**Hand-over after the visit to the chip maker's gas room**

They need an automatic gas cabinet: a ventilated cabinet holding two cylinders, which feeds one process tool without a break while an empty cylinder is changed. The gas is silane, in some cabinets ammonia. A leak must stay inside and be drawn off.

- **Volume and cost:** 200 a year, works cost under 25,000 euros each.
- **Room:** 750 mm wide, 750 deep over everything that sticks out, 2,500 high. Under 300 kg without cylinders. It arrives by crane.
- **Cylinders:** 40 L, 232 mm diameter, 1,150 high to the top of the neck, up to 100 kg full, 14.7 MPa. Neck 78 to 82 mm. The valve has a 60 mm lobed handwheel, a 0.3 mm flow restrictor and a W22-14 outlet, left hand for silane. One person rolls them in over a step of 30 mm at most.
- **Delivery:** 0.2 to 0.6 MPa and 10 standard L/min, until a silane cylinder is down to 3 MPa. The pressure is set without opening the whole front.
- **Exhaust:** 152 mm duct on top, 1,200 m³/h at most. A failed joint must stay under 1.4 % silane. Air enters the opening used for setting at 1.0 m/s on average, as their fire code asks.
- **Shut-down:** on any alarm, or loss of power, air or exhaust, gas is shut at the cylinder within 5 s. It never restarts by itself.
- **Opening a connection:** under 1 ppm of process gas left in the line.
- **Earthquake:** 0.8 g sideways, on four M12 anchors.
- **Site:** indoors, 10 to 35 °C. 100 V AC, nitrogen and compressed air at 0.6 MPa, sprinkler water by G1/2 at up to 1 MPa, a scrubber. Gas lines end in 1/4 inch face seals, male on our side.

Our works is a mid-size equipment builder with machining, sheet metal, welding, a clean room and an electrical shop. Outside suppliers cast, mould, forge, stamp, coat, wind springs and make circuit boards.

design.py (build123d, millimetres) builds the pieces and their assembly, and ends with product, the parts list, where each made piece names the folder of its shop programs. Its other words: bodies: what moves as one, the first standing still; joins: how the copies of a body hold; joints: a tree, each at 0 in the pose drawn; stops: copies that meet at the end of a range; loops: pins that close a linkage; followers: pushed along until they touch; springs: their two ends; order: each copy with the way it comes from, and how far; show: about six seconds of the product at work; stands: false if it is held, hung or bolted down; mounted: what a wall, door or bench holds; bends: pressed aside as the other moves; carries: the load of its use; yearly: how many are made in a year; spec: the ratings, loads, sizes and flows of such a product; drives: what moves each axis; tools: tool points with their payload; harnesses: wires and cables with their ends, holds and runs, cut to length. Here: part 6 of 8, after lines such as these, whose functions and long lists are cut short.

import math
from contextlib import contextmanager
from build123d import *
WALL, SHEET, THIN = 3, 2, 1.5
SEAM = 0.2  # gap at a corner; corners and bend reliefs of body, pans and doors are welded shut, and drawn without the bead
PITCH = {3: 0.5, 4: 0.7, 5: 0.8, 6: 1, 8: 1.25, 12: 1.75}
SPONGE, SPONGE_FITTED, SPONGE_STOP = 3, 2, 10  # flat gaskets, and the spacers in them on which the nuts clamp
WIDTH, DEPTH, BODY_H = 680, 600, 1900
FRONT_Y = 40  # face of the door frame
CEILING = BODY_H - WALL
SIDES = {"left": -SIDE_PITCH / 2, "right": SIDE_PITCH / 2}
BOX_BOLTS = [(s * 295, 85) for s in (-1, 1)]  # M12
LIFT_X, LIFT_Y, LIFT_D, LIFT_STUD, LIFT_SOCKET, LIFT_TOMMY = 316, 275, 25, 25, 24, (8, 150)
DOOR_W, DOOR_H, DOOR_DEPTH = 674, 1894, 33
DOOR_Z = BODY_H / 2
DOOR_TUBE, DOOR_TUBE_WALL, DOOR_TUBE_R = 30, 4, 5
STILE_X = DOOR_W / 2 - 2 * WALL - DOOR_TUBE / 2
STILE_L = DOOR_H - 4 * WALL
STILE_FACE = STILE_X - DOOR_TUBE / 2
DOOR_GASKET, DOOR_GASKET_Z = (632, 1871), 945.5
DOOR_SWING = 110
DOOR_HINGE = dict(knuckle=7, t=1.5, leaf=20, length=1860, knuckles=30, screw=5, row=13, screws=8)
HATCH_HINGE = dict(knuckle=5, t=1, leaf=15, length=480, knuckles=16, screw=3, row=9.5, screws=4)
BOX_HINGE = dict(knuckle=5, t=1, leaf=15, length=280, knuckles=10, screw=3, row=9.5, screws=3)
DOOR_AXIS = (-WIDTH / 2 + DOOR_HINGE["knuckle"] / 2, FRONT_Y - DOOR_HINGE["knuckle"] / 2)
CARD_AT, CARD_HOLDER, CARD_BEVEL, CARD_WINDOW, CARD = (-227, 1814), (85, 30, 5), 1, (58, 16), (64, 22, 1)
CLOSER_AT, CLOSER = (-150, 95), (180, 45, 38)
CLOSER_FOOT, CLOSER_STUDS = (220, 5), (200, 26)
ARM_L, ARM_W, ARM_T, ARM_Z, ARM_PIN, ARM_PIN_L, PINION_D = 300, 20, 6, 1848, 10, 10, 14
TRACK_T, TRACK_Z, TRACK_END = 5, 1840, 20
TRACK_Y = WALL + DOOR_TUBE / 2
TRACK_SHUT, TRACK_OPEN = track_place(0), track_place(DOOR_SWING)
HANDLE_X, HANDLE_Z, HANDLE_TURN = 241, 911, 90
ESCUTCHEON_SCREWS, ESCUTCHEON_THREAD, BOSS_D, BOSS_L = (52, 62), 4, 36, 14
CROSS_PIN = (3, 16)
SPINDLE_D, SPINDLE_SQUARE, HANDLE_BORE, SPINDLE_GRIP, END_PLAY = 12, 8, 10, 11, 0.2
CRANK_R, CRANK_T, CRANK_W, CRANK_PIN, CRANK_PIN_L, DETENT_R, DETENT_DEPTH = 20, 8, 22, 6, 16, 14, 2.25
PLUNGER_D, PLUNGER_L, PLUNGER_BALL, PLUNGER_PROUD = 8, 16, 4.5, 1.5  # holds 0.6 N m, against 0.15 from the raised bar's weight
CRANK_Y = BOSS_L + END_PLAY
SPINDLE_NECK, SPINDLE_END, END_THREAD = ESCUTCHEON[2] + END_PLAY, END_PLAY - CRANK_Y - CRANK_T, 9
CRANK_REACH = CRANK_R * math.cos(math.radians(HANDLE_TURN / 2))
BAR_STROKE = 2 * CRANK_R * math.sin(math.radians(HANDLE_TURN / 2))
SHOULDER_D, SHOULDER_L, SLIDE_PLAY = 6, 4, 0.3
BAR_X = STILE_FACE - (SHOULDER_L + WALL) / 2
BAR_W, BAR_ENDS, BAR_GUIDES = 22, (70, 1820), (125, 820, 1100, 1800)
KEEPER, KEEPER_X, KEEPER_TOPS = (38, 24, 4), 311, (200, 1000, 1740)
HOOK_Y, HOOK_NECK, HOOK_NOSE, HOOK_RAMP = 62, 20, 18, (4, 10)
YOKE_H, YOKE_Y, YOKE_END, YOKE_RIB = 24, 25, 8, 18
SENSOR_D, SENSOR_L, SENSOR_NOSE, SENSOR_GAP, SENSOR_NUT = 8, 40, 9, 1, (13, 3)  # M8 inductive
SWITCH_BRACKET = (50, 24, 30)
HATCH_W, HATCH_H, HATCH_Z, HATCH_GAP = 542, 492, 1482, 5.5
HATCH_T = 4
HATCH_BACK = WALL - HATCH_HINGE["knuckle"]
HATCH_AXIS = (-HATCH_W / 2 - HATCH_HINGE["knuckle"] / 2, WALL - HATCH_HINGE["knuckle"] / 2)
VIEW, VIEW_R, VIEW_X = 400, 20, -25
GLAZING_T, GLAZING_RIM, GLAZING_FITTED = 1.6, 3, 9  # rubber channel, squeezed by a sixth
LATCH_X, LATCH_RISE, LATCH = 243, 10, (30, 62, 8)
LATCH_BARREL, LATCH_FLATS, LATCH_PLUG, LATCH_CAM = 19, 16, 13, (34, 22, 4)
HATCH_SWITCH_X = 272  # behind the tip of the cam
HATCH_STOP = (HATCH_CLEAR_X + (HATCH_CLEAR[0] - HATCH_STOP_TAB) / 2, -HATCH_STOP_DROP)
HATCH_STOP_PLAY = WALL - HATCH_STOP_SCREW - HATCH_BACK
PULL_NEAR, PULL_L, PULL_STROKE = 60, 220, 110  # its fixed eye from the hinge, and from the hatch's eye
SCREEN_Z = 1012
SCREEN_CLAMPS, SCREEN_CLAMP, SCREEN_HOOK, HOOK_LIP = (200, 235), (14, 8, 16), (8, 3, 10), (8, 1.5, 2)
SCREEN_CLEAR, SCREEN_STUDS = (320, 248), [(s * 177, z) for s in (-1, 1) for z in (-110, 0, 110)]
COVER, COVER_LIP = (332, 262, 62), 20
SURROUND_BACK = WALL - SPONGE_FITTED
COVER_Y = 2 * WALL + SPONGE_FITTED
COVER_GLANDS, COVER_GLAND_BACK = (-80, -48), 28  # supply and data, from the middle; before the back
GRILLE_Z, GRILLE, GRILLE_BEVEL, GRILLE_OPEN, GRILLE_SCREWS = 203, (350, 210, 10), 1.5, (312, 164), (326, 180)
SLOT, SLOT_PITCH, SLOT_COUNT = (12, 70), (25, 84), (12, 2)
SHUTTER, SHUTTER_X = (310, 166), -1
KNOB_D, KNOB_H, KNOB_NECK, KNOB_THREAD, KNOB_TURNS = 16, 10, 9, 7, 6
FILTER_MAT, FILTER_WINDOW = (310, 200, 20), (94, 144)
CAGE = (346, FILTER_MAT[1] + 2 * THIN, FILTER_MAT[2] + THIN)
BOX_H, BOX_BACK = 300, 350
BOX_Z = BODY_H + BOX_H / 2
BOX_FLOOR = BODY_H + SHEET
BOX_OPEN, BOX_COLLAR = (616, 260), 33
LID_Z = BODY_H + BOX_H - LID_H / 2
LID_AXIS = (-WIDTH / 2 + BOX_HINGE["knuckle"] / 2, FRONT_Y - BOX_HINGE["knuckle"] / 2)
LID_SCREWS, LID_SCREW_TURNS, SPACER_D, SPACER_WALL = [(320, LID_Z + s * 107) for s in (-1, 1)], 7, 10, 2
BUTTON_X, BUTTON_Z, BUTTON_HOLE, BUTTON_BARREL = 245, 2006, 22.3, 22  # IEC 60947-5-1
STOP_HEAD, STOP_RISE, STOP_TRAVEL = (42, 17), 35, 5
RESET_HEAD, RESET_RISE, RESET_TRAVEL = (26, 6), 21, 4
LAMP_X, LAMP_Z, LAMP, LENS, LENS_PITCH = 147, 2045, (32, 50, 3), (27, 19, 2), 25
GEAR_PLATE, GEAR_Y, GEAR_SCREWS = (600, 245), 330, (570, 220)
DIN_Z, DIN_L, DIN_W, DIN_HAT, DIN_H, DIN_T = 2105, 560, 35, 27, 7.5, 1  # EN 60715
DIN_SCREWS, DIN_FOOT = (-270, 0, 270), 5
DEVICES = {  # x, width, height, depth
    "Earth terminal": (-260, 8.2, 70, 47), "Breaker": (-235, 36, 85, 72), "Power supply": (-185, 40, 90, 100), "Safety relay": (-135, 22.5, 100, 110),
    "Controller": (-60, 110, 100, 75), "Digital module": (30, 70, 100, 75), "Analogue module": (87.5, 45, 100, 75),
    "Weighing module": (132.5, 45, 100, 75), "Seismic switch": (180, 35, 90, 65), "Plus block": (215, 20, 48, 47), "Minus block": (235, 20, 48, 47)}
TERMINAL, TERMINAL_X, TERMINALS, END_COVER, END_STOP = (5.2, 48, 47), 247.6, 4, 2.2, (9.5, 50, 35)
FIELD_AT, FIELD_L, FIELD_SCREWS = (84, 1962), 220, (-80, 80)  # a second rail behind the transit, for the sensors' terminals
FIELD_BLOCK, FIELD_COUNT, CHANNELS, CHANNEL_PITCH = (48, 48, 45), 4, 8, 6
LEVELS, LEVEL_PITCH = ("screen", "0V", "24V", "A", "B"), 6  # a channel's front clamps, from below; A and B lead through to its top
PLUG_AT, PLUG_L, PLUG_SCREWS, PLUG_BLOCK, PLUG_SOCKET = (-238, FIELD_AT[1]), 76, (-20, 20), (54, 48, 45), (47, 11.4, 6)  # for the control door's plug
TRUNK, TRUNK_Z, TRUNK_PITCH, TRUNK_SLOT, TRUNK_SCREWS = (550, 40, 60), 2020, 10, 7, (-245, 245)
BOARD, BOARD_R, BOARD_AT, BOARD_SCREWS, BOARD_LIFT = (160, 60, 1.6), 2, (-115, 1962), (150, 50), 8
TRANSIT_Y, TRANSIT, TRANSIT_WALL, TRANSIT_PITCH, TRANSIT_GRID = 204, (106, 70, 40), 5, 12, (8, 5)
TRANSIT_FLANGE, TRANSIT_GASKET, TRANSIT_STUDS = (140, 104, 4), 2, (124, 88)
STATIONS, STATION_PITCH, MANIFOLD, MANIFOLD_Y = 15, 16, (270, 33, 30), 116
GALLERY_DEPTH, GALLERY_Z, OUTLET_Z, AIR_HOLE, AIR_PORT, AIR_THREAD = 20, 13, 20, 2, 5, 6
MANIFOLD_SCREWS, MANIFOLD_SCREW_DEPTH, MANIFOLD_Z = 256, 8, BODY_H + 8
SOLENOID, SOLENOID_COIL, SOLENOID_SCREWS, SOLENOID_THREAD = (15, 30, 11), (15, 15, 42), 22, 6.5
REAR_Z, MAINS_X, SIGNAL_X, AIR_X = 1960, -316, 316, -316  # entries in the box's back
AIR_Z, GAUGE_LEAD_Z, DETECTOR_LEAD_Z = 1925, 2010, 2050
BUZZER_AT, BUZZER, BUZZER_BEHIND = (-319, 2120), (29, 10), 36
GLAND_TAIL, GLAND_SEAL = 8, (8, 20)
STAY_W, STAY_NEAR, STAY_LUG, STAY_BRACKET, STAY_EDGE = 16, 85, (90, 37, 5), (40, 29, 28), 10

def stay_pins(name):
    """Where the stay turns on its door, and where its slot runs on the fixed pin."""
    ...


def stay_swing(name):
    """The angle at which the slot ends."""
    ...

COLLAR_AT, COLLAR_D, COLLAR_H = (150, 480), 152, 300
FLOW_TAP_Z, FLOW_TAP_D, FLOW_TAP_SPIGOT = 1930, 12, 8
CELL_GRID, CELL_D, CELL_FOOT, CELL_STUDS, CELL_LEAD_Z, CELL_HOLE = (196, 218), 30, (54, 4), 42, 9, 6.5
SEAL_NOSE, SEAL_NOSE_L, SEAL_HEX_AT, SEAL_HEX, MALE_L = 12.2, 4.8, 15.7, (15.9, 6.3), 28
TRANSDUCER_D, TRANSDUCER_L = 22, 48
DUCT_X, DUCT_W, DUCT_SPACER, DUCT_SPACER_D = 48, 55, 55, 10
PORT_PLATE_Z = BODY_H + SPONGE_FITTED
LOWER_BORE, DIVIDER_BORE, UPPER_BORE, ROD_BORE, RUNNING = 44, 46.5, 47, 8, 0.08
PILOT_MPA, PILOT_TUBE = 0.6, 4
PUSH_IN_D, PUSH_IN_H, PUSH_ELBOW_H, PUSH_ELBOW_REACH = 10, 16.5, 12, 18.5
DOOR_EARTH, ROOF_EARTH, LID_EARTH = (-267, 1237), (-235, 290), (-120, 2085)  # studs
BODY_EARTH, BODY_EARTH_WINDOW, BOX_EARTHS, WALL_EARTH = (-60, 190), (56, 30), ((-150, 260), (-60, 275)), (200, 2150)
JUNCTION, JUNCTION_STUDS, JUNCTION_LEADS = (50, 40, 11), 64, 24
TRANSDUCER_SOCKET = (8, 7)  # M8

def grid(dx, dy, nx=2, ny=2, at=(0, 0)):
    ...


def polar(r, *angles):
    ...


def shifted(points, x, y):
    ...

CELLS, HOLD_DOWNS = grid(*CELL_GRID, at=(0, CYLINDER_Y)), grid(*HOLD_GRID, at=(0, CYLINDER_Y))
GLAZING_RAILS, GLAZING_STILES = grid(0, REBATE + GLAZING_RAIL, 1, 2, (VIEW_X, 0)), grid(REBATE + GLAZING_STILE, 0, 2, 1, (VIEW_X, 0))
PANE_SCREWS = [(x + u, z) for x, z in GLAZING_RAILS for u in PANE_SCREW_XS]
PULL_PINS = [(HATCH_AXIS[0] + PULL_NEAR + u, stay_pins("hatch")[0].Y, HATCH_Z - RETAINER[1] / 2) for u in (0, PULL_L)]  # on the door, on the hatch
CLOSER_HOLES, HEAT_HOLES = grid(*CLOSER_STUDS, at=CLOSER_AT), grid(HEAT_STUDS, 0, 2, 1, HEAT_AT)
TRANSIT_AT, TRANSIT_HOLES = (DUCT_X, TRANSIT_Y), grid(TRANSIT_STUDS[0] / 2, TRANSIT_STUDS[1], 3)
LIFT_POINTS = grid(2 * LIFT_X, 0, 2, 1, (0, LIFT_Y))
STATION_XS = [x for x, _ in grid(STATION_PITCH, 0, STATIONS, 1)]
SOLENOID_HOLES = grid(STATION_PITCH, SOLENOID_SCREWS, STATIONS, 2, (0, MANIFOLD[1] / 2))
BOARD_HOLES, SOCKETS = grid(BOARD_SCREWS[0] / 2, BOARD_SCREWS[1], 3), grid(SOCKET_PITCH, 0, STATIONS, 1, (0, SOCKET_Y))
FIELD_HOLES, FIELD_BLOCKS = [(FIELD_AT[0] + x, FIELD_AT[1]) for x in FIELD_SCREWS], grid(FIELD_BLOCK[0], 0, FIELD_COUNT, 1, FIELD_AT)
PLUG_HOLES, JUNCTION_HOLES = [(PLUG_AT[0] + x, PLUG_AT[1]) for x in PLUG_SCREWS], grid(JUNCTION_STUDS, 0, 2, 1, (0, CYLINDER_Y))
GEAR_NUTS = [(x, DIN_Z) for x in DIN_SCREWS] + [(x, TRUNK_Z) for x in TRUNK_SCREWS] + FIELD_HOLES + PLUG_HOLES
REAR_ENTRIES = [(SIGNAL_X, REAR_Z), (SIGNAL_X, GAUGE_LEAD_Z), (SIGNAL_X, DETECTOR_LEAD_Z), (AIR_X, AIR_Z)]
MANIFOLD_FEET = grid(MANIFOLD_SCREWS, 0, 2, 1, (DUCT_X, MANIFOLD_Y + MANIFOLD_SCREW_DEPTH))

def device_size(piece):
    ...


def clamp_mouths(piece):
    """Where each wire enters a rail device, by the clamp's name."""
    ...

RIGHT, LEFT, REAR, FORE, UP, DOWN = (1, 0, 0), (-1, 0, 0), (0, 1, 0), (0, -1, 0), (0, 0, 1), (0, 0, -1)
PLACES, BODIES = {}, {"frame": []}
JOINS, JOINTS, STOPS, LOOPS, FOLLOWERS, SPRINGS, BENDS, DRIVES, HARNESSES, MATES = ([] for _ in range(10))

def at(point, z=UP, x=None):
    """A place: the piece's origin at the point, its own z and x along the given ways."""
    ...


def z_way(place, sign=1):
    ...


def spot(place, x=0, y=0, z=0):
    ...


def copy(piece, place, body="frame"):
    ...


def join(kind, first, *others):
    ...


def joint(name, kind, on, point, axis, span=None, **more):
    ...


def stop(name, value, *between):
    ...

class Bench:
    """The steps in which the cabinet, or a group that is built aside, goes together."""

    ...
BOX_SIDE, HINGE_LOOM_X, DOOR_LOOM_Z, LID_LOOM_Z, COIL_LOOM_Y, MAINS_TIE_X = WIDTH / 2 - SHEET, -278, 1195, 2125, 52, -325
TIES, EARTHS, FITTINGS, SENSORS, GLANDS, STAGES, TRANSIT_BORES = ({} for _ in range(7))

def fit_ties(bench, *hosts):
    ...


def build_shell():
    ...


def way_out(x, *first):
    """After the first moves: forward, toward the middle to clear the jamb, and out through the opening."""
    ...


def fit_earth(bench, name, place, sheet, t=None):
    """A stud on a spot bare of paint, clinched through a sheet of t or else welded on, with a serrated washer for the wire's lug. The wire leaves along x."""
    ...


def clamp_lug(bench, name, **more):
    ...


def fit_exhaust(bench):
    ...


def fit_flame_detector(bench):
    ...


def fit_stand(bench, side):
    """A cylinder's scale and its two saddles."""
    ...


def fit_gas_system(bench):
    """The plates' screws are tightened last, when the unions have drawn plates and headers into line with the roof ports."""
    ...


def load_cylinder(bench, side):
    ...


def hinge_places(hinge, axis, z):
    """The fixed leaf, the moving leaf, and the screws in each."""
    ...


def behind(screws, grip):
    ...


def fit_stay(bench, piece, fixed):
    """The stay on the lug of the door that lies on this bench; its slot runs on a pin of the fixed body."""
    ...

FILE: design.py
def fit_hatch(door):
    hatch, middle = Bench("hatch", "hatch"), at((0, HATCH_BACK, HATCH_Z), FORE)
    fixed, moving, screws, _ = hinge_places(HATCH_HINGE, HATCH_AXIS, HATCH_Z)
    pivot, pin = stay_pins("hatch")
    joint("hatch", "hinge", "door", (*HATCH_AXIS, HATCH_Z), DOWN, [0, stay_swing("hatch")], after={"door": 0, "hatch latch": 90},  # it opens on the open door too
          holds_by="hand")  # against the gas spring
    frame = hatch.put("Hatch frame", middle)
    hatch.put("Hatch hinge leaf", moving, REAR, to=frame)  # plug welds, their holes not drawn
    y = HATCH_BACK + GLAZING_FITTED / 2
    rails = hatch.put_all("Glazing rail", [at((x, y, HATCH_Z + z), RIGHT) for x, z in GLAZING_RAILS], REAR, to=frame)  # stitch welds outside, between the threads
    hatch.put_all("Glazing stile", [at((x, y, HATCH_Z + z)) for x, z in GLAZING_STILES], REAR, to=[frame, *rails])  # the corners all round; plug welds, their holes not drawn
    hatch.put("Hatch lug", at(pivot), REAR, to=rails[1])
    hatch.put("Hatch lug", at(PULL_PINS[1]) * Pos(0, 0, -STAY_LUG[2]), REAR, to=rails[0])
    pane, place = Bench("pane", "hatch"), middle * Pos(VIEW_X, 0, -GLAZING_FITTED / 2)
    pane.step([copy(piece, place * Rot(0, turn, 0), "hatch") for piece, turn in (("Pane glass", 0), ("Pane wire", 0), ("Pane glass", 180))], UP, 0)
    pane.put("Glazing channel", place, in_place="wound")
    hatch.fit(pane, REAR)
    hatch.put("Pane retainer", middle * Pos(0, 0, -GLAZING_FITTED), REAR)
    hatch.put_all("Button screw M4x8", [at((x, HATCH_BACK + GLAZING_FITTED + SHEET, HATCH_Z + z), REAR) for x, z in PANE_SCREWS])
    latch = middle * Pos(LATCH_X, LATCH_RISE, HATCH_T)
    body = hatch.put("Hatch latch body", latch)
    hatch.put("Hatch latch nut", latch * Pos(0, 0, -HATCH_T) * Rot(180, 0, 0))
    stay = fit_stay(hatch, "Stay", "door")
    hung = Bench("hatch on its hinge", "door")
    hung.put("Hatch hinge leaf", fixed)
    hung.put_all("Button screw M3x8", screws)
    hung.fit(hatch, FORE)
    hung.put("Hatch hinge pin", fixed, travel=HATCH_H)
    door.fit(hung, FORE)
    door.put_all("Nut M3", behind(screws, HATCH_HINGE["t"] + WALL))
    cam = door.put("Hatch latch cam", latch, body="hatch latch", path=[(0, 21, 0), (0, 0, -40), (0, 60, 0)])
    joint("hatch latch", "hinge", "hatch", spot(latch), REAR, [0, 90], holds_by=[body, cam])
    stop("hatch", stay_swing("hatch"), stay, door.put("Shoulder screw", at(pin, DOWN), travel=20))

def fit_hatch_closer(door):
    fixed, moving = [at(pin) * Pos(0, 0, SHOULDER_L / 2) for pin in PULL_PINS]
    door.step([copy("Gas spring tube", fixed, "gas spring"), copy("Gas spring rod", moving, "gas spring rod")], REAR, 40)
    for pin, body in zip(PULL_PINS, ("door", "hatch")):
        door.put("Shoulder screw", at(pin), travel=20, body=body)
    joint("gas spring", "hinge", "door", spot(fixed), DOWN)
    joint("gas spring rod", "slide", "gas spring", spot(fixed, PULL_L / 2), RIGHT, [0, PULL_STROKE - 5])
    LOOPS.append({"between": ["gas spring rod", "hatch"], "at": spot(moving), "axis": UP})


def fit_hatch_switch(door):
    """It sees the cam only when the hatch is shut and locked."""
    sensor, place = Bench("hatch sensor", "door"), HATCH_SWITCH * Pos(0, 0, SWITCH_BRACKET[2] - LATCH_CAM[2] - HATCH_STOP_PLAY - SENSOR_GAP - SENSOR_NOSE)
    door.put("Sensor nut", HATCH_SWITCH * Pos(0, 0, WALL), path=[(0, 0, -40), (0, 40, 0)])
    SENSORS["hatch switch"] = sensor.put("Inductive sensor", place)
    sensor.put("Sensor nut", HATCH_SWITCH * Pos(0, 0, -SENSOR_NUT[1]))
    door.fit(sensor, REAR)


def fit_latch(door):
    """Handle and crank. Gives the lock bar, which is screwed on once the door hangs."""
    face = at((HANDLE_X, 0, HANDLE_Z), FORE)
    plate = door.put("Handle plate", face)
    door.put_all("Button screw M3x6", [at((x, WALL, z), REAR) for x, z in grid(*ESCUTCHEON_SCREWS, at=(HANDLE_X, HANDLE_Z))])
    grip = Bench("handle", "handle")
    spindle = grip.put("Handle spindle", face)
    grip.put("Handle", face * Pos(0, 0, SPINDLE_NECK))
    grip.put("Handle pin", face * Pos(-CROSS_PIN[1] / 2, 0, SPINDLE_NECK + SPINDLE_GRIP / 2) * Rot(0, 90, 0), to=spindle, by="press")
    door.fit(grip, FORE)
    crank = door.put("Latch crank", face * Pos(0, 0, -CRANK_Y), REAR, body="handle")
    door.put("Large washer M4", at((HANDLE_X, CRANK_Y + CRANK_T, HANDLE_Z), REAR), body="handle")
    door.put("Button screw M4x8", at((HANDLE_X, CRANK_Y + CRANK_T + 1, HANDLE_Z), REAR), body="handle")
    pin = (HANDLE_X + CRANK_REACH, CRANK_Y, HANDLE_Z - BAR_STROKE / 2)
    door.put("Crank pin", at(pin, REAR), to=crank, by="press", body="handle")
    detent = face * Pos(*polar(-DETENT_R, -HANDLE_TURN / 2)[0], -CRANK_Y)
    ball = copy("Plunger ball", detent, "handle detent")
    door.step([copy("Ball plunger", detent, "handle"), ball], REAR, 40)
    slide = Bench("lock bar", "lock bar")
    bar = slide.put("Lock bar", at((BAR_X, 0, 0), RIGHT))
    slide.put("Lock yoke", at((pin[0], YOKE_Y, pin[2]), FORE), LEFT, to=bar)  # stitch welds, on both sides in turn
    joint("handle", "hinge", "door", spot(face), FORE, [0, HANDLE_TURN], holds_by=[ball, plate])
    joint("handle detent", "slide", "handle", spot(detent), REAR, [0, PLUNGER_PROUD])
    FOLLOWERS.append({"joint": "handle detent", "between": [ball, plate], "toward": -1})
    joint("lock bar", "slide", "door", (BAR_X, TRACK_Y, HANDLE_Z), UP, [0, BAR_STROKE])
    LOOPS.append({"between": ["lock bar", "handle"], "type": "slot", "at": (pin[0], YOKE_Y + WALL / 2, pin[2]), "axis": REAR, "along": RIGHT})
    return slide


def fit_screen(door):
    def middle(y):
        return at((0, y, SCREEN_Z), FORE)

    door.put("Screen gasket", middle(WALL - SPONGE))
    screen, face = Bench("screen", "door"), middle(SURROUND_BACK - WALL)
    surround = screen.put("Screen surround", middle(SURROUND_BACK))
    screen.put_all("Weld stud M4x16", [at((x, SURROUND_BACK, SCREEN_Z + z), REAR) for x, z in SCREEN_STUDS], to=surround)
    panel = [copy(piece, face, "door") for piece in ("Touch panel", "Touch screen")]
    screen.step(panel, FORE, 80)
    join("glue", *panel)
    for turn, s in ((0, 1), (180, -1)):
        places = [middle(SURROUND_BACK) * Rot(0, 0, turn) * Pos(*p) for p in grid(*SCREEN_CLAMPS)[2:]]
        screen.put_all("Screen clamp", places, path=[(0, -3, 0), (0, 0, 40 * s)])
        screen.put_all("Cap screw M4x20", [at(spot(place, z=-20), REAR) for place in places])
    screen.put_all("Gasket spacer", [at((x, SURROUND_BACK, SCREEN_Z + z), REAR) for x, z in SCREEN_STUDS], travel=70)
    door.fit(screen, FORE, 80)
    door.put("Screen gasket", middle(2 * WALL), REAR, 70)
    door.put_all("Gasket spacer", [at((x, 2 * WALL, SCREEN_Z + z), REAR) for x, z in SCREEN_STUDS], travel=70)
    cover, back = Bench("screen cover", "door"), COVER_Y + COVER[2]
    cover.put("Screen cover", at((0, back, SCREEN_Z), REAR, LEFT))
    for name, z in zip(("panel supply", "panel data"), COVER_GLANDS):
        entry = at((-COVER[0] / 2, back - COVER_GLAND_BACK, SCREEN_Z + z), LEFT)
        GLANDS[name] = cover.put("Cable gland", entry)
        cover.put("Gland nut", entry * Pos(0, 0, -THIN) * Rot(180, 0, 0), path=[(12, 0, 0), (0, -60, 0)])
    door.fit(cover, REAR, 70)
    door.put_all("Nut M4", [at((x, COVER_Y + THIN, SCREEN_Z + z), REAR) for x, z in SCREEN_STUDS], travel=70)


def fit_register(door):
    def middle(y, x=0):
        return at((x, y, GRILLE_Z), FORE)

    plate = door.put("Grille plate", middle(0))
    door.put("Grille frame", middle(-THIN))
    door.put_all("Button screw M4x25", [middle(-THIN - GRILLE[2]) * Pos(*p) for p in grid(*GRILLE_SCREWS)])
    shutter = door.put("Shutter", middle(0, SHUTTER_X), REAR, body="shutter")
    door.put("Weld nut M4", at((SHUTTER_X, SHEET, GRILLE_Z), REAR), to=shutter, body="shutter")
    knob = door.put("Shutter knob", middle(-THIN, SHUTTER_X), body="shutter knob")
    door.put("Shutter keeper", middle(WALL), REAR)
    door.put("Filter cage", at((0, WALL + THIN + CAGE[2], GRILLE_Z), REAR))
    door.put_all("Nut M4", [at((x, WALL + 2 * THIN, z), REAR) for x, z in grid(*GRILLE_SCREWS, at=(0, GRILLE_Z))])
    door.put("Filter mat", middle(WALL + THIN), UP, FILTER_MAT[1] + 10)
    ends = [s * SLOT[0] / 2 - SHUTTER_X for s in (-1, 1)]  # shut, wide open
    joint("shutter", "slide", "door", spot(middle(0)), RIGHT, ends, after={"shutter knob": 180}, holds_by=[knob, plate])
    joint("shutter knob", "screw", "shutter", spot(middle(0, SHUTTER_X)), FORE, [0, 360 * KNOB_TURNS], pitch=PITCH[4], comes_out=True)
    for end in ends:
        stop("shutter", end, shutter, "Door skin-1")


def hang_door(bench):
    door = Bench("door", "door")
    fixed, moving, frame_screws, door_screws = hinge_places(DOOR_HINGE, DOOR_AXIS, DOOR_Z)
    joint("door", "hinge", "frame", (*DOOR_AXIS, DOOR_Z), DOWN, [0, DOOR_SWING], after={"handle": HANDLE_TURN}, holds_by="hand")  # against the closer
    skin = door.put("Door skin", at((0, 0, DOOR_Z), FORE))
    stiles = [door.put(piece, at((s * STILE_X, TRACK_Y, DOOR_Z)), REAR, to=skin) for piece, s in (("Hinge stile", -1), ("Lock stile", 1))]  # stitch welds
    rails = door.put_all("Door rail", [at((0, TRACK_Y, DOOR_Z + s * (STILE_L - DOOR_TUBE) / 2), RIGHT, (0, 0, -s)) for s in (-1, 1)], REAR, to=[skin, *stiles])
    seat = door.put("Hatch seat", at((0, WALL, HATCH_Z), FORE), REAR, to=skin)
    door.put("Stay bracket", at(stay_pins("hatch")[1]), REAR, to=seat)
    door.put("Stay bracket", at(PULL_PINS[0], DOWN, LEFT), REAR, to=seat)
    door.put("Switch bracket", at(spot(HATCH_SWITCH), REAR, UP), to=seat)
    door.put("Screen seat", at((0, WALL, SCREEN_Z), FORE), REAR, to=skin)
    track = door.put("Closer track", at((TRACK_OPEN, TRACK_Y, TRACK_Z)), REAR, to=skin)
    fit_ties(door, skin, seat)
    fit_earth(door, "door", at((DOOR_EARTH[0], 2 * WALL, DOOR_EARTH[1]), REAR, UP), seat, WALL)
    door.put("Door hinge leaf", moving, REAR)
    door.put_all("Button screw M5x8", door_screws)
    lock_bar = fit_latch(door)
    fit_register(door)
    door.put("Hatch gasket", at((0, WALL, HATCH_Z), FORE), to=seat, by="glue")
    door.put("Cap screw M4x8", at((0, WALL, HATCH_Z), FORE) * Pos(*HATCH_STOP))  # with thread locker
    fit_hatch(door)
    fit_hatch_closer(door)
    fit_hatch_switch(door)
    fit_screen(door)
    clamp_lug(door, "door")
    card = at((CARD_AT[0], 0, CARD_AT[1]), FORE)
    holder = door.put("Card holder", card, to=skin, by="glue")
    door.put("Gas card", card, UP, 100, to=holder, by="rests")
    door.put("Door gasket", at((0, DOOR_DEPTH, DOOR_GASKET_Z), REAR), travel=80, to=[*stiles, *rails], by="glue")

    pinion = at((*CLOSER_AT, CEILING))
    aim = math.degrees(math.atan2(TRACK_Y - CLOSER_AT[1], TRACK_SHUT - CLOSER_AT[0]))
    closer = [copy("Closer body", pinion), copy("Closer arm", pinion * Rot(0, 0, aim), "closer arm")]
    bench.step(closer, DOWN, 40)
    bench.put_all("Nut M5", [at((*p, CEILING - CLOSER_FOOT[1]), DOWN) for p in CLOSER_HOLES], travel=20)
    joint("closer arm", "hinge", "frame", spot(pinion), DOWN)
    LOOPS.append({"between": ["door", "closer arm"], "type": "slot", "at": (TRACK_SHUT, TRACK_Y, TRACK_Z + TRACK_T / 2), "axis": UP, "along": RIGHT})
    bench.put("Door hinge leaf", fixed, FORE)
    bench.put_all("Button screw M5x10", frame_screws)
    bench.put_all("Nut M5", behind(frame_screws, DOOR_HINGE["t"] + WALL), path=ROUND_JAMB)
    bench.fit(lock_bar, path=[(0, 0, BAR_STROKE), (0, -100, 0)])
    bench.fit(door, FORE, 100)
    bench.put("Door hinge pin", fixed, travel=BODY_H)
    guides = []
    for z in BAR_GUIDES:  # these, the earth nut and the closer's pin go in with the door open
        reach = [(-35, 0, 0), (0, 100, 0), (0, 0, UNDER_ROOF_Z - z), (DUCT_X + 35 - STILE_FACE, TRANSIT_Y - TRACK_Y - 100, 0), (0, 0, 150)]
        guides.append(bench.put("Shoulder screw", at((STILE_FACE, TRACK_Y, z), LEFT), body="door", path=reach))
    for end in (0, BAR_STROKE):
        stop("lock bar", end, "Lock bar-1", guides[1])
    clamp_lug(bench, "roof", path=[(0, 0, -25), (DUCT_X - ROOF_EARTH[0], 0, 0), (0, TRANSIT_Y - ROOF_EARTH[1], 0), (0, 0, 150)])
    reach = [(0, 0, -25), (DUCT_X - TRACK_SHUT, TRANSIT_Y - TRACK_Y, 0), (0, 0, 150)]
    stop("door", DOOR_SWING, track, bench.put("Closer pin", at((TRACK_SHUT, TRACK_Y, ARM_Z), DOWN), body="closer arm", path=reach))


# ---- Control box
def hang_lid(bench):
    lid, (pivot, pin) = Bench("control door", "control door"), stay_pins("control door")
    fixed, moving, screws, _ = hinge_places(BOX_HINGE, LID_AXIS, LID_Z)
    skin = lid.put("Box door", at((0, 0, LID_Z), FORE))
    lid.put("Box hinge leaf", moving, REAR, to=skin)  # plug welds, their holes not drawn
    lid.put("Box door lug", at(pivot), REAR, to=skin)
    sleeves = lid.put_all("Screw sleeve", [at((x, WALL, z), REAR) for x, z in LID_SCREWS], to=skin)
    fit_ties(lid, skin)
    fit_earth(lid, "control door", at((LID_EARTH[0], WALL, LID_EARTH[1]), REAR, LEFT), skin)
    lid.put("Control door gasket", at((0, WALL, BOX_Z), REAR), travel=60, to=skin, by="glue")
    undone = {f"control door screw {i}": 360 * LID_SCREW_TURNS for i in (1, 2)}
    joint("control door", "hinge", "frame", (*LID_AXIS, LID_Z), DOWN, [0, stay_swing("control door")], after=undone, holds_by="hand")
    stop("control door", 0, sleeves[0], "Box frame-1")
    stay = fit_stay(lid, "Box door stay", "frame")
    for name, x, travel in (("Reset", -BUTTON_X, RESET_TRAVEL), ("Stop", BUTTON_X, STOP_TRAVEL)):
        place, button = at((x, 0, BUTTON_Z), FORE), f"{name.lower()} button"
        parts = [copy(f"{name} body", place, lid.body), copy(f"{name} head", place, button)]
        lid.step(parts, FORE, 40)
        lid.put(f"{name} contacts", place, REAR)
        joint(button, "slide", lid.body, spot(place), REAR, [0, travel])
        stop(button, travel, *parts)
    clamp_lug(lid, "control door")
    bench.put("Box hinge leaf", fixed, FORE)
    bench.put_all("Button screw M3x8", screws)
    bench.put_all("Nut M3", behind(screws, BOX_HINGE["t"] + SHEET), path=ROUND_JAMB)
    bench.fit(lid, FORE, 150)
    bench.put("Box hinge pin", fixed, travel=BOX_H)
    clamp_lug(bench, "box floor", path=[(0, 0, 20), (0, -70, 0), (0, 0, LAMP_Z - BOX_FLOOR - 20), (0, -BOX_BACK, 0)])
    reach = [(0, 0, LAMP_Z - pin.Z), (-LAMP_X - pin.X, 0, 0), (0, -100, 0)]  # it and the earth nut go in with the door open
    stop("control door", stay_swing("control door"), stay, bench.put("Shoulder screw", at(pin, DOWN), path=reach))
    for x in (-LAMP_X, LAMP_X):
        place = at((x, 0, LAMP_Z), FORE)
        lamp = [copy("Twin lamp", place, lid.body), *[copy(lens, place * Pos(0, s * LENS_PITCH / 2, LAMP[2] - 1), lid.body) for lens, s in (("Green lens", 1), ("Red lens", -1))]]
        bench.step(lamp, FORE, 60)
        join("snap", lamp[0], skin)


def build_gear():
    def on_plate(x, z, lift=0):
        return at((x, GEAR_Y - lift, z), FORE)

    gear = Bench("mounting plate")
    plate = gear.put("Mounting plate", on_plate(0, BOX_Z))
    gear.put_all("Standoff M3x10", [on_plate(*p, -SHEET) for p in shifted(BOARD_HOLES, *BOARD_AT)], REAR, to=plate, by="press")
    gear.put_all("Clinch nut M4", [at((x, GEAR_Y + SHEET, z), REAR) for x, z in GEAR_NUTS], to=plate, by="press")
    rail = gear.put("DIN rail", on_plate(0, DIN_Z))
    gear.put_all("Button screw M4x8", [on_plate(x, DIN_Z, DIN_T) for x in DIN_SCREWS])
    for name, (x, *_) in DEVICES.items():
        gear.put(name, on_plate(x, DIN_Z, DIN_H), to=rail, by="snap")
    for i in range(TERMINALS):
        gear.put("Terminal", on_plate(TERMINAL_X + i * TERMINAL[0], DIN_Z, DIN_H), to=rail, by="snap")
    end = TERMINAL_X + (TERMINALS - 0.5) * TERMINAL[0]
    gear.put("Terminal cover", on_plate(end + END_COVER / 2, DIN_Z, DIN_H), to=rail, by="snap")
    left = DEVICES["Earth terminal"][0] - DEVICES["Earth terminal"][1] / 2
    for x in (left - END_STOP[0] / 2, end + END_COVER + END_STOP[0] / 2):
        gear.put("End stop", on_plate(x, DIN_Z, DIN_H), to=rail, by="snap")
    for piece, middle, screws, block, places in (("Short DIN rail", FIELD_AT, FIELD_HOLES, "Sensor terminals", FIELD_BLOCKS), ("Socket rail", PLUG_AT, PLUG_HOLES, "Door socket", [PLUG_AT])):
        rail = gear.put(piece, on_plate(*middle))
        gear.put_all("Button screw M4x8", [on_plate(*p, DIN_T) for p in screws])
        for p in places:
            gear.put(block, on_plate(*p, DIN_H), to=rail, by="snap")
        gear.put_all("End stop", [on_plate(*p, DIN_H) for p in grid(len(places) * device_size(block)[0] + END_STOP[0], 0, 2, 1, middle)], to=rail, by="snap")
    gear.put("Wire trunking", on_plate(0, TRUNK_Z))
    gear.put_all("Button screw M4x8", [on_plate(x, TRUNK_Z, THIN) for x in TRUNK_SCREWS], travel=70)
    gear.put("Valve board", on_plate(*BOARD_AT, BOARD_LIFT))
    STAGES["plate"] = gear.put_all("Button screw M3x6", [on_plate(*p, BOARD_LIFT + BOARD[2]) for p in shifted(BOARD_HOLES, *BOARD_AT)])[0]
    gear.put("Trunking lid", on_plate(0, TRUNK_Z))
    return gear


def fit_control_box(bench):
    box = Bench("control box")
    base = box.put("Box base", at((0, 0, BODY_H)))
    box.put_all("Standoff M4x8", [at((*p, BODY_H)) for p in MANIFOLD_FEET], DOWN, to=base, by="press")
    box.put_all("Standoff M5x18", [at((x, BOX_BACK, z), FORE) for x, z in grid(*GEAR_SCREWS, at=(0, BOX_Z))], REAR, to=base, by="press")
    fit_ties(box, base)
    cap = Bench("box hood")
    hood = cap.put("Box hood", at((0, (BOX_BACK + FRONT_Y) / 2, BODY_H + BOX_H)), to=base)
    fit_ties(cap, hood)
    box.fit(cap, UP, BOX_H + 10)
    front = Bench("box front")
    frame = front.put("Box frame", at((0, FRONT_Y, BOX_Z), FORE), to=[hood, base])
    front.put_all("Clinch nut M5", [at((x, FRONT_Y + SHEET, z), REAR) for x, z in LID_SCREWS], to=frame, by="press")
    for turn in (0, 180):
        front.put("Box collar", at((0, FRONT_Y - BOX_COLLAR / 2, BOX_Z)) * Rot(0, turn, 0), FORE, to=frame)
    front.put("Stay bracket", at(stay_pins("control door")[1]), REAR, to=frame)
    box.fit(front, FORE)
    for name, p in zip(("box floor", "box bond"), BOX_EARTHS):
        fit_earth(box, name, at((*p, BOX_FLOOR), UP, FORE), base, SHEET)
    fit_earth(box, "box wall", at((-BOX_SIDE, *WALL_EARTH), RIGHT, REAR), hood)
    box.put("Buzzer", at((BUZZER_AT[0], BOX_BACK, BUZZER_AT[1]), REAR))
    box.put("Buzzer nut", at((BUZZER_AT[0], BOX_BACK - SHEET, BUZZER_AT[1]), FORE), path=way_out(BUZZER_AT[0], (0, -40, 0)))
    GLANDS["mains"] = box.put("Mains gland", at((MAINS_X, BOX_BACK, REAR_Z), REAR))
    box.put("Mains gland nut", at((MAINS_X, BOX_BACK - SHEET, REAR_Z), FORE), path=way_out(MAINS_X, (0, -20, 0)))
    GLANDS.update(zip(("site", "exhaust", "gas"), box.put_all("Cable gland", [at((x, BOX_BACK, z), REAR) for x, z in REAR_ENTRIES[:-1]])))
    box.put("Air bulkhead", at((AIR_X, BOX_BACK, AIR_Z), REAR))
    for x, z in REAR_ENTRIES:
        box.put("Gland nut", at((x, BOX_BACK - SHEET, z), FORE), path=way_out(x, (0, -20, 0), (0, 0, 15)))
    bench.fit(box, UP, 200)
    bench.put_all("Roof bolt", [at((*p, BOX_FLOOR)) for p in BOX_BOLTS], path=[(0, 0, 50), (0, -BOX_BACK, 0)])
    bench.put_all("Lifting post", [at((*p, BOX_FLOOR)) for p in LIFT_POINTS], travel=BOX_H + LIFT_STUD + 10)
    bench.put_all("Lifting plug", [at((*p, BODY_H + BOX_H)) for p in LIFT_POINTS])
    bench.fit(build_gear(), path=[(0, -20, 0), (0, 0, -6), (0, -BOX_BACK, 0)])
    STAGES["box"] = bench.put_all("Button screw M5x10", [at((x, GEAR_Y, z), FORE) for x, z in grid(*GEAR_SCREWS, at=(0, BOX_Z))], travel=BOX_BACK)[0]
    transit, way = at((*TRANSIT_AT, BODY_H)), [(0, 0, 50), (0, -BOX_BACK, 0)]
    for name, path in (("body", way), ("box bond", way), ("box wall", [(60, 0, 0), way[1]])):
        clamp_lug(bench, name, path=path)
    bench.put("Transit gasket", transit, path=way)
    bench.step([copy("Transit frame", transit), copy("Transit modules", transit)], UP, 0, path=way)
    bench.put_all("Nut M4", [transit * Pos(*p, TRANSIT_GASKET + TRANSIT_FLANGE[2]) for p in TRANSIT_HOLES], path=way)
    pilots, face = Bench("pilot manifold"), at((DUCT_X, MANIFOLD_Y, MANIFOLD_Z), FORE)
    inlet = face * Pos(-MANIFOLD[0] / 2, GALLERY_Z, -GALLERY_DEPTH) * Rot(0, -90, 0)
    pilots.put("Pilot manifold", face)
    pilots.put_all("Pilot solenoid", [face * Pos(x, MANIFOLD[1] / 2) for x in STATION_XS])
    pilots.put_all("Cap screw M3x16", [face * Pos(*p, SOLENOID[2]) for p in SOLENOID_HOLES])
    outlets = pilots.put_all("Push-in fitting", [face * Pos(x, MANIFOLD[1], -GALLERY_DEPTH) * Rot(-90, 0, 0) for x in STATION_XS])
    FITTINGS.update({f"station {n}": outlet for n, outlet in enumerate(outlets, 1)})
    FITTINGS["manifold inlet"] = pilots.put("Push-in fitting", inlet)
    switch = inlet * Pos(0, 0, -MANIFOLD[0]) * Rot(180, 0, 0)
    pilots.put("Air pressure switch", switch)
    bench.fit(pilots, path=[(0, 0, 50), (0, -BOX_BACK, 0)])
    STAGES["manifold"] = bench.put_all("Cap screw M4x40", [at((*p, MANIFOLD_Z + MANIFOLD[1])) for p in MANIFOLD_FEET], path=[(0, 0, 50), (0, -BOX_BACK, 0)])[0]
    hang_lid(bench)
    for i, (x, z) in enumerate(LID_SCREWS, 1):
        bench.put("Button screw M5x45", at((x, 0, z), FORE), travel=60, body=f"control door screw {i}")
        joint(f"control door screw {i}", "screw", "frame", (x, 0, z), FORE, [0, 360 * LID_SCREW_TURNS], pitch=PITCH[5], comes_out=True)


INSIDE = 520  # from the panels out through the door opening
UNDER_ROOF_Z = 1822
ROUND_JAMB = [(0, 15, 0), (40, 0, 0), (0, -100, 0)]
BOARD_Y = GEAR_Y - BOARD_LIFT - BOARD[2]
PORT_TOP = PORT_PLATE_Z + WALL + SEAL_HEX[1] + SEAL_HEX_AT
DOOR_SWITCH = at((BAR_X + WALL / 2, HOOK_Y + SENSOR_GAP + SENSOR_NOSE, KEEPER_TOPS[2] - 6), FORE)  # sees the top hook only when shut and latched
HATCH_SWITCH = at((HATCH_SWITCH_X, 2 * WALL + SWITCH_BRACKET[2], HATCH_Z + LATCH_RISE), FORE)
FLOW_TAP = at((COLLAR_AT[0], COLLAR_AT[1] - COLLAR_D / 2, FLOW_TAP_Z), FORE)
PILOT_FORCE = round(PILOT_MPA * math.pi / 4 * (LOWER_BORE**2 + UPPER_BORE**2 - 3 * ROD_BORE**2), -1)

cabinet = Bench()
cabinet.fit(build_shell())
fit_exhaust(cabinet)
fit_earth(cabinet, "roof", at((*ROOF_EARTH, CEILING), DOWN, FORE), "Roof-1", WALL)
fit_earth(cabinet, "body", at((*BODY_EARTH, BODY_H), UP, REAR), "Roof-1", WALL)
for name in SIDES:
    fit_stand(cabinet, name)
fit_gas_system(cabinet)
fit_flame_detector(cabinet)
for name in SIDES:
    load_cylinder(cabinet, name)
hang_door(cabinet)
fit_control_box(cabinet)


# ======== Wiring ========
# Cables: kind and diameter. Those in the gas space have flame-retardant PUR jackets.
GLAND_CABLE = 5.3
MAINS_CORD, SITE_CABLE, DETECTOR_CABLE = ("3x1.5 cable", 7.1), ("4x0.5 cable", GLAND_CABLE), ("4x0.25 screened cable", GLAND_CABLE)
PANEL_CABLE, DATA_CABLE = ("2x0.75 robot cable", GLAND_CABLE), ("Cat5e screened robot cable", GLAND_CABLE)
LOOP_CABLE, CONTACT_CABLE, SENSOR_CABLE, FLAME_CABLE = ("2x0.25 screened cable", 4.7), ("2x0.25 cable", 4.2), ("3x0.14 robot cable", 3.5), ("4x0.25 cable", 4.7)
SCALE_CABLE, CELL_CABLE, PILOT_HOSE = ("4x0.14 screened cable", 4.4), ("4x0.08 screened cable", 3), ("PU hose 4x2.5", PILOT_TUBE)
COIL_CABLE, BOARD_WIRE, BOND = ("2x0.14 cable", 3.5), "0.34 mm2", "2.5 mm2 green-yellow flex"
PANEL_WIRE, PANEL_WIRE_D = "0.75 mm2", 2.3  # H05V-K throughout the box: it bears the supply's whole current, and may share a trunking with the mains
PLUS, MINUS, SIGNAL, ANALOGUE, EXTERNAL = (f"{PANEL_WIRE} {colour}" for colour in ("red", "blue", "grey", "white", "orange"))
COIL_AMPS, INPUT_AMPS, LOOP_AMPS, LAMP_AMPS, CELL_AMPS, PANEL_AMPS = 0.042, 0.01, 0.02, 0.02, 0.015, 0.85
STANDS_OUT = {"JST PH": 2.4, "JST XH": 2.8, "JST VH": 5.5, "ferrule": 5, "spring": 2, "ring": 11, "RJ45": 22, "pluggable": 10}  # from a socket's mouth to the free wire
ANGLED = {"M8": (18, 5.5), "M12": (24, 7.5)}  # the same for angled plugs: out, and to the side
HEADER_H = {"JST PH": 6, "JST XH": 7, "JST VH": 10.9}
TRUNK_Y, MAINS_LANE_Y = GEAR_Y - 27, GEAR_Y - 50  # the 24 V wires lie in the trunking's back, the mains along its lid
FIELD_SIGNALS = []


def place_of(name):
    piece, _, number = name.rpartition("-")
    return PLACES[piece][int(number) - 1]


def xyz(vector, digits=2):
    return [round(c, digits) + 0.0 for c in vector]


def net_of(name):
    return name.upper().replace(" ", "_")


def bow(start, leaving, end, arriving, steps=24):
    """The points of an easy curve between two places and their ways."""
    chord = end - start
    reach = chord.length / (3 * math.cos(math.radians(leaving.get_angle(chord) + arriving.get_angle(chord)) / 4) ** 2)
    a, b = start + leaving * reach, end - arriving * reach
    return [start * (1 - t) ** 3 + a * (3 * t * (1 - t) ** 2) + b * (3 * t * t * (1 - t)) + end * t**3 for t in (i / steps for i in range(steps + 1))]

class Harness:
    """Ends, holds and runs of one harness. Each run is cut to the length of the easy curve through its points."""

    def __init__(self, name, after):
        self.name, self.after, self.ends, self.holds, self.runs, self.wires, self.cables = name, after, {}, {}, [], [], []
        self.stations = {}  # where the free length begins at each end and hold, and its way there
        HARNESSES.append(self)

    def end(self, name, on, by, point, out, **more):
        point, out = Vector(point), Vector(out).normalized()
        self.ends[name] = {"on": on, "by": by, "at": xyz(point), "out": xyz(out, 4), **more}
        if "exit" in more:
            rise, reach = ANGLED[by.split()[0]]
            self.stations[name] = point + out * rise + Vector(more["exit"]) * reach, Vector(more["exit"])
        else:
            self.stations[name] = point + out * sum(length for kind, length in STANDS_OUT.items() if by.startswith(kind)), out
        return name

    def end_on(self, name, on, by, point, out=UP, **more):
        """An end given in its piece's own coordinates."""
        point, ahead = [Vector(spot(place_of(on), *p)) for p in (point, Vector(point) + Vector(out))]
        return self.end(name, on, by, point, ahead - point, **more)

    def ferrules(self, name, on, mouths, out, **more):
        """One ferrule in each clamp; their mouths are given in the piece's coordinates."""
        middle = sum(map(Vector, mouths.values()), Vector()) / len(mouths)
        return self.end_on(name, on, "ferrule", middle, out, pins={pin: xyz(spot(place_of(on), *p)) for pin, p in mouths.items()}, **more)

    def clamps(self, name, on, *pins, **more):
        mouths = {pin: clamp_mouths(on.rpartition("-")[0])[pin] for pin in pins}
        return self.ferrules(name, on, mouths, (0, mouths[pins[0]][1], 0), **more)

    def board_plug(self, ref, series, point, **more):
        self.ends[ref] = {"board": "Valve board-1", "ref": ref, **more}
        self.stations[ref] = Vector(BOARD_AT[0] + point[0], BOARD_Y - HEADER_H[series] - STANDS_OUT[series], BOARD_AT[1] + point[1]), Vector(FORE)
        return ref

    def lug(self, name, **more):
        stud, place = EARTHS[name]
        return self.end(f"{name} stud", stud, "ring M6", spot(place), Plane(place).x_dir, row=z_way(place), **more)

    def fitting(self, name, **more):
        mouth = ((PUSH_ELBOW_REACH, 0, PUSH_ELBOW_H), RIGHT) if "elbow" in FITTINGS[name] else ((0, 0, PUSH_IN_H), UP)
        return self.end_on(name, FITTINGS[name], "fitting", *mouth, **more)

    def outside(self, name, point):
        self.ends[name], self.stations[name] = {"by": "open", "at": point, "out": UP}, (Vector(point), Vector(UP))
        return name

    def strip(self, name, point, along):
        self.stations[name] = Vector(point), Vector(along).normalized()
        self.ends[name] = {"by": "strip", "at": point, "along": xyz(self.stations[name][1], 4)}
        return name

    def hold(self, name, point, along, **how):
        self.stations[name] = Vector(point), Vector(along).normalized()
        self.holds[name] = {**how, "at": xyz(point), "along": xyz(self.stations[name][1], 4)}
        return name

    def tie(self, name, *lines, **more):
        """A tie round lines of these diameters."""
        mount, top, out, along = TIES[name]
        high = max(lines) if len(lines) < 3 else 0.85 * math.hypot(*lines)
        return self.hold(name, top + Vector(out) * (high / 2 + SEAM), along, tie=mount, **more)

    def gland(self, name, along, **more):
        return self.hold(f"{name} gland", spot(place_of(GLANDS[name]), z=sum(GLAND_SEAL) / 2), along, by=GLANDS[name], **more)

    def run(self, *via, **how):
        """Ends and holds in turn, and between them the points, each alone or with its way, through which the fitter leads the run."""
        given = [self.stations[v] if isinstance(v, str) else (Vector(v[0]), Vector(v[1]).normalized()) if len(v) == 2 else (Vector(v), None) for v in via]
        points, ways = [p for p, _ in given], [w for _, w in given]
        if "out" in self.ends.get(via[-1], {}) or "board" in self.ends.get(via[-1], {}):
            ways[-1] = -ways[-1]
        ways = [((points[i + 1] - p).normalized() + (p - points[i - 1]).normalized()).normalized() if w is None else w for i, (p, w) in enumerate(zip(points, ways))]
        listed, led, length = [via[0]], [], 0
        for i, goal in enumerate(via[1:]):
            curve = bow(points[i], ways[i], points[i + 1], ways[i + 1])
            span = sum((b - a).length for a, b in zip(curve, curve[1:]))
            led, length = led + (curve[6:-1:6] if span > 60 else curve[8:-1:8] if span > 18 else []), length + span
            if isinstance(goal, str):
                listed, led, length = listed + [math.ceil(length - 0.2), *[xyz(p, 1) for p in led], goal], [], 0
            else:
                led.append(curve[-1])
        self.runs.append({"via": listed, **how} if how else listed)

    def wire(self, net, start, end, size, amps=None):
        self.wires.append([net, start, end, size, *([round(amps, 3)] if amps else [])])

    def cable(self, kind, start, end, cores=None, **more):
        self.cables.append({"kind": kind[0], "d": kind[1], "from": start, "to": end, **({"cores": cores} if cores else {}), **more})

    def listed(self):
        return {key: value for key, value in vars(self).items() if value and key != "stations"}


# ---- Cores of the field's cables: net, pin at the device, level at the sensor terminals, colour, amps; and for a signal the module or relay that takes it
def loop_cores(name):
    return [("24V", "1", "24V", "brown", LOOP_AMPS), (net_of(name), "3", "A", "blue", LOOP_AMPS, "Analogue module")]


def contact_cores(name, taken_by="Digital module"):
    return [("24V", "1", "24V", "brown", INPUT_AMPS), (net_of(name), "2", "A", "blue", INPUT_AMPS, taken_by)]


def sensor_cores(name):
    return [("24V", "1", "24V", "brown", 2 * INPUT_AMPS), ("GND", "3", "0V", "blue", INPUT_AMPS), (net_of(name), "4", "A", "black", INPUT_AMPS, "Digital module")]


def detector_cores(name, amps, taken_by):
    """Its trip contact switches its own 24 V."""
    return [("24V", "1", "24V", "brown", amps), (net_of(name), "2", "A", "white", LOOP_AMPS, taken_by), ("GND", "3", "0V", "blue", amps),
            (net_of(name) + "_OK", "4", "B", "black", INPUT_AMPS, "Safety relay")]


def bridge_cores(side, amps):
    """From pin to like pin: excitation, signal and screen."""
    poles = ((f"{side} E+", "red", amps), (f"{side} E-", "black", amps), (f"{side} S+", "green", 0), (f"{side} S-", "white", 0), ("screen", "bare", 0))
    return [(net_of(pole), str(pin), str(pin), *more) for pin, (pole, *more) in enumerate(poles, 1)]


def land(harness, name, kind, cores, x):
    """Ends a device's cable at the channel that stands at x; a screen's drain wire goes into its lowest clamp."""
    cores = cores + [("SCREEN", "shell", "screen", "bare", 0)] * ("screened" in kind[0])
    block, channel = divmod(round((x - FIELD_AT[0]) / CHANNEL_PITCH + (FIELD_COUNT * CHANNELS - 1) / 2), CHANNELS)
    on, levels = f"Sensor terminals-{block + 1}", dict(zip(LEVELS, grid(0, LEVEL_PITCH, 1, len(LEVELS), (x - FIELD_BLOCKS[block][0], 0))))
    end = harness.ferrules(f"X{block + 1} channel {channel + 1}", on, {core[2]: (*levels[core[2]], FIELD_BLOCK[2] - DIN_FOOT) for core in cores}, UP, after=STAGES["manifold"])
    harness.cable(kind, name, end, [core[:5] for core in cores])
    FIELD_SIGNALS.extend((x, on, f"{channel + 1}{level}", net, amps, *taken_by) for net, _, level, _, amps, *taken_by in cores)
    return end


def through_transit(harness, name, hole, d):
    """Each line has a module of its own. Gives the hold, and the line's places and ways under and over it."""
    x, y = grid(TRANSIT_PITCH, TRANSIT_PITCH, *TRANSIT_GRID, TRANSIT_AT)[hole[0] + hole[1] * TRANSIT_GRID[0]]
    TRANSIT_BORES.setdefault(d, []).append((x, y))
    hold = harness.hold(f"{name} seal", (x, y, BODY_H), UP, by="Transit modules-1", after=STAGES["manifold"])
    under, over = [((x, y, BODY_H + s * (TRANSIT[2] / 2 + 3)), UP) for s in (-1, 1)]
    return x, y, [under, hold, over]


def to_terminals(harness, name, kind, cores, hole, *lead):
    """From the last tie up through the transit, and back into the channel behind its column."""
    x, y, seal = through_transit(harness, name, hole, kind[1])
    channel = x + math.copysign(CHANNEL_PITCH, x - DUCT_X) * (TRANSIT_GRID[1] - 1.5 - hole[1])
    end = land(harness, name, kind, cores, channel)
    level = harness.stations[end][0].Z
    harness.run(*lead, *seal, ((channel, y + level - seal[2][0][2], level), REAR), end)


def to_manifold(harness, name, hole, hanger):
    """Under the cables' rows, up through the transit, and forward in an arch to its station."""
    (column, row), (x, y, seal) = hole, through_transit(harness, name, hole, PILOT_TUBE)
    station = 2 * column + (2 - row if x < DUCT_X else 1 + row)
    end = harness.fitting(f"station {station}", after=STAGES["manifold"])
    mouth = harness.stations[end][0]
    spring = mouth.Z + 8 + row * TRANSIT_PITCH / 2
    harness.run(hanger, *seal, ((x, y, spring), UP), ((mouth.X, mouth.Y, spring), DOWN), end)
    harness.cable(PILOT_HOSE, name, end)


def transducer_plug(harness, name, way):
    return harness.end_on(name, SENSORS[name], "M8 3", (0, 0, TRANSDUCER_L + TRANSDUCER_SOCKET[1]), exit=xyz(way, 4), keyed="labelled, and cut to length")


def proximity(harness, name):
    return harness.end_on(name, SENSORS[name], "lead", (0, 0, SENSOR_NOSE - SENSOR_L), DOWN)


# ---- Gas space. Looms are laid from their devices, threaded with bare ends, and get their ferrules and plugs in the control box.
def wire_scale(side):
    x, junction = SIDES[side], SENSORS[f"{side} scale"]
    for n, (u, v) in enumerate(grid(2, 2), 1):
        lead, cell = Harness(f"{side.title()} load cell {n}", STAGES[f"{side} scale"]), f"Load cell-{n + len(CELLS) * (x > 0)}"
        lead.run(lead.end_on("cell", cell, "lead", (0, -v * CELL_D / 2, CELL_LEAD_Z), (0, -v, 0)),
                 lead.end_on("junction", junction, "spring", (u * JUNCTION[0] / 2, v * JUNCTION_LEADS / 2, JUNCTION[2] / 2), (u, 0, 0), row=REAR, pitch=2))
        lead.cable(CELL_CABLE, "cell", "junction", bridge_cores(side, CELL_AMPS))
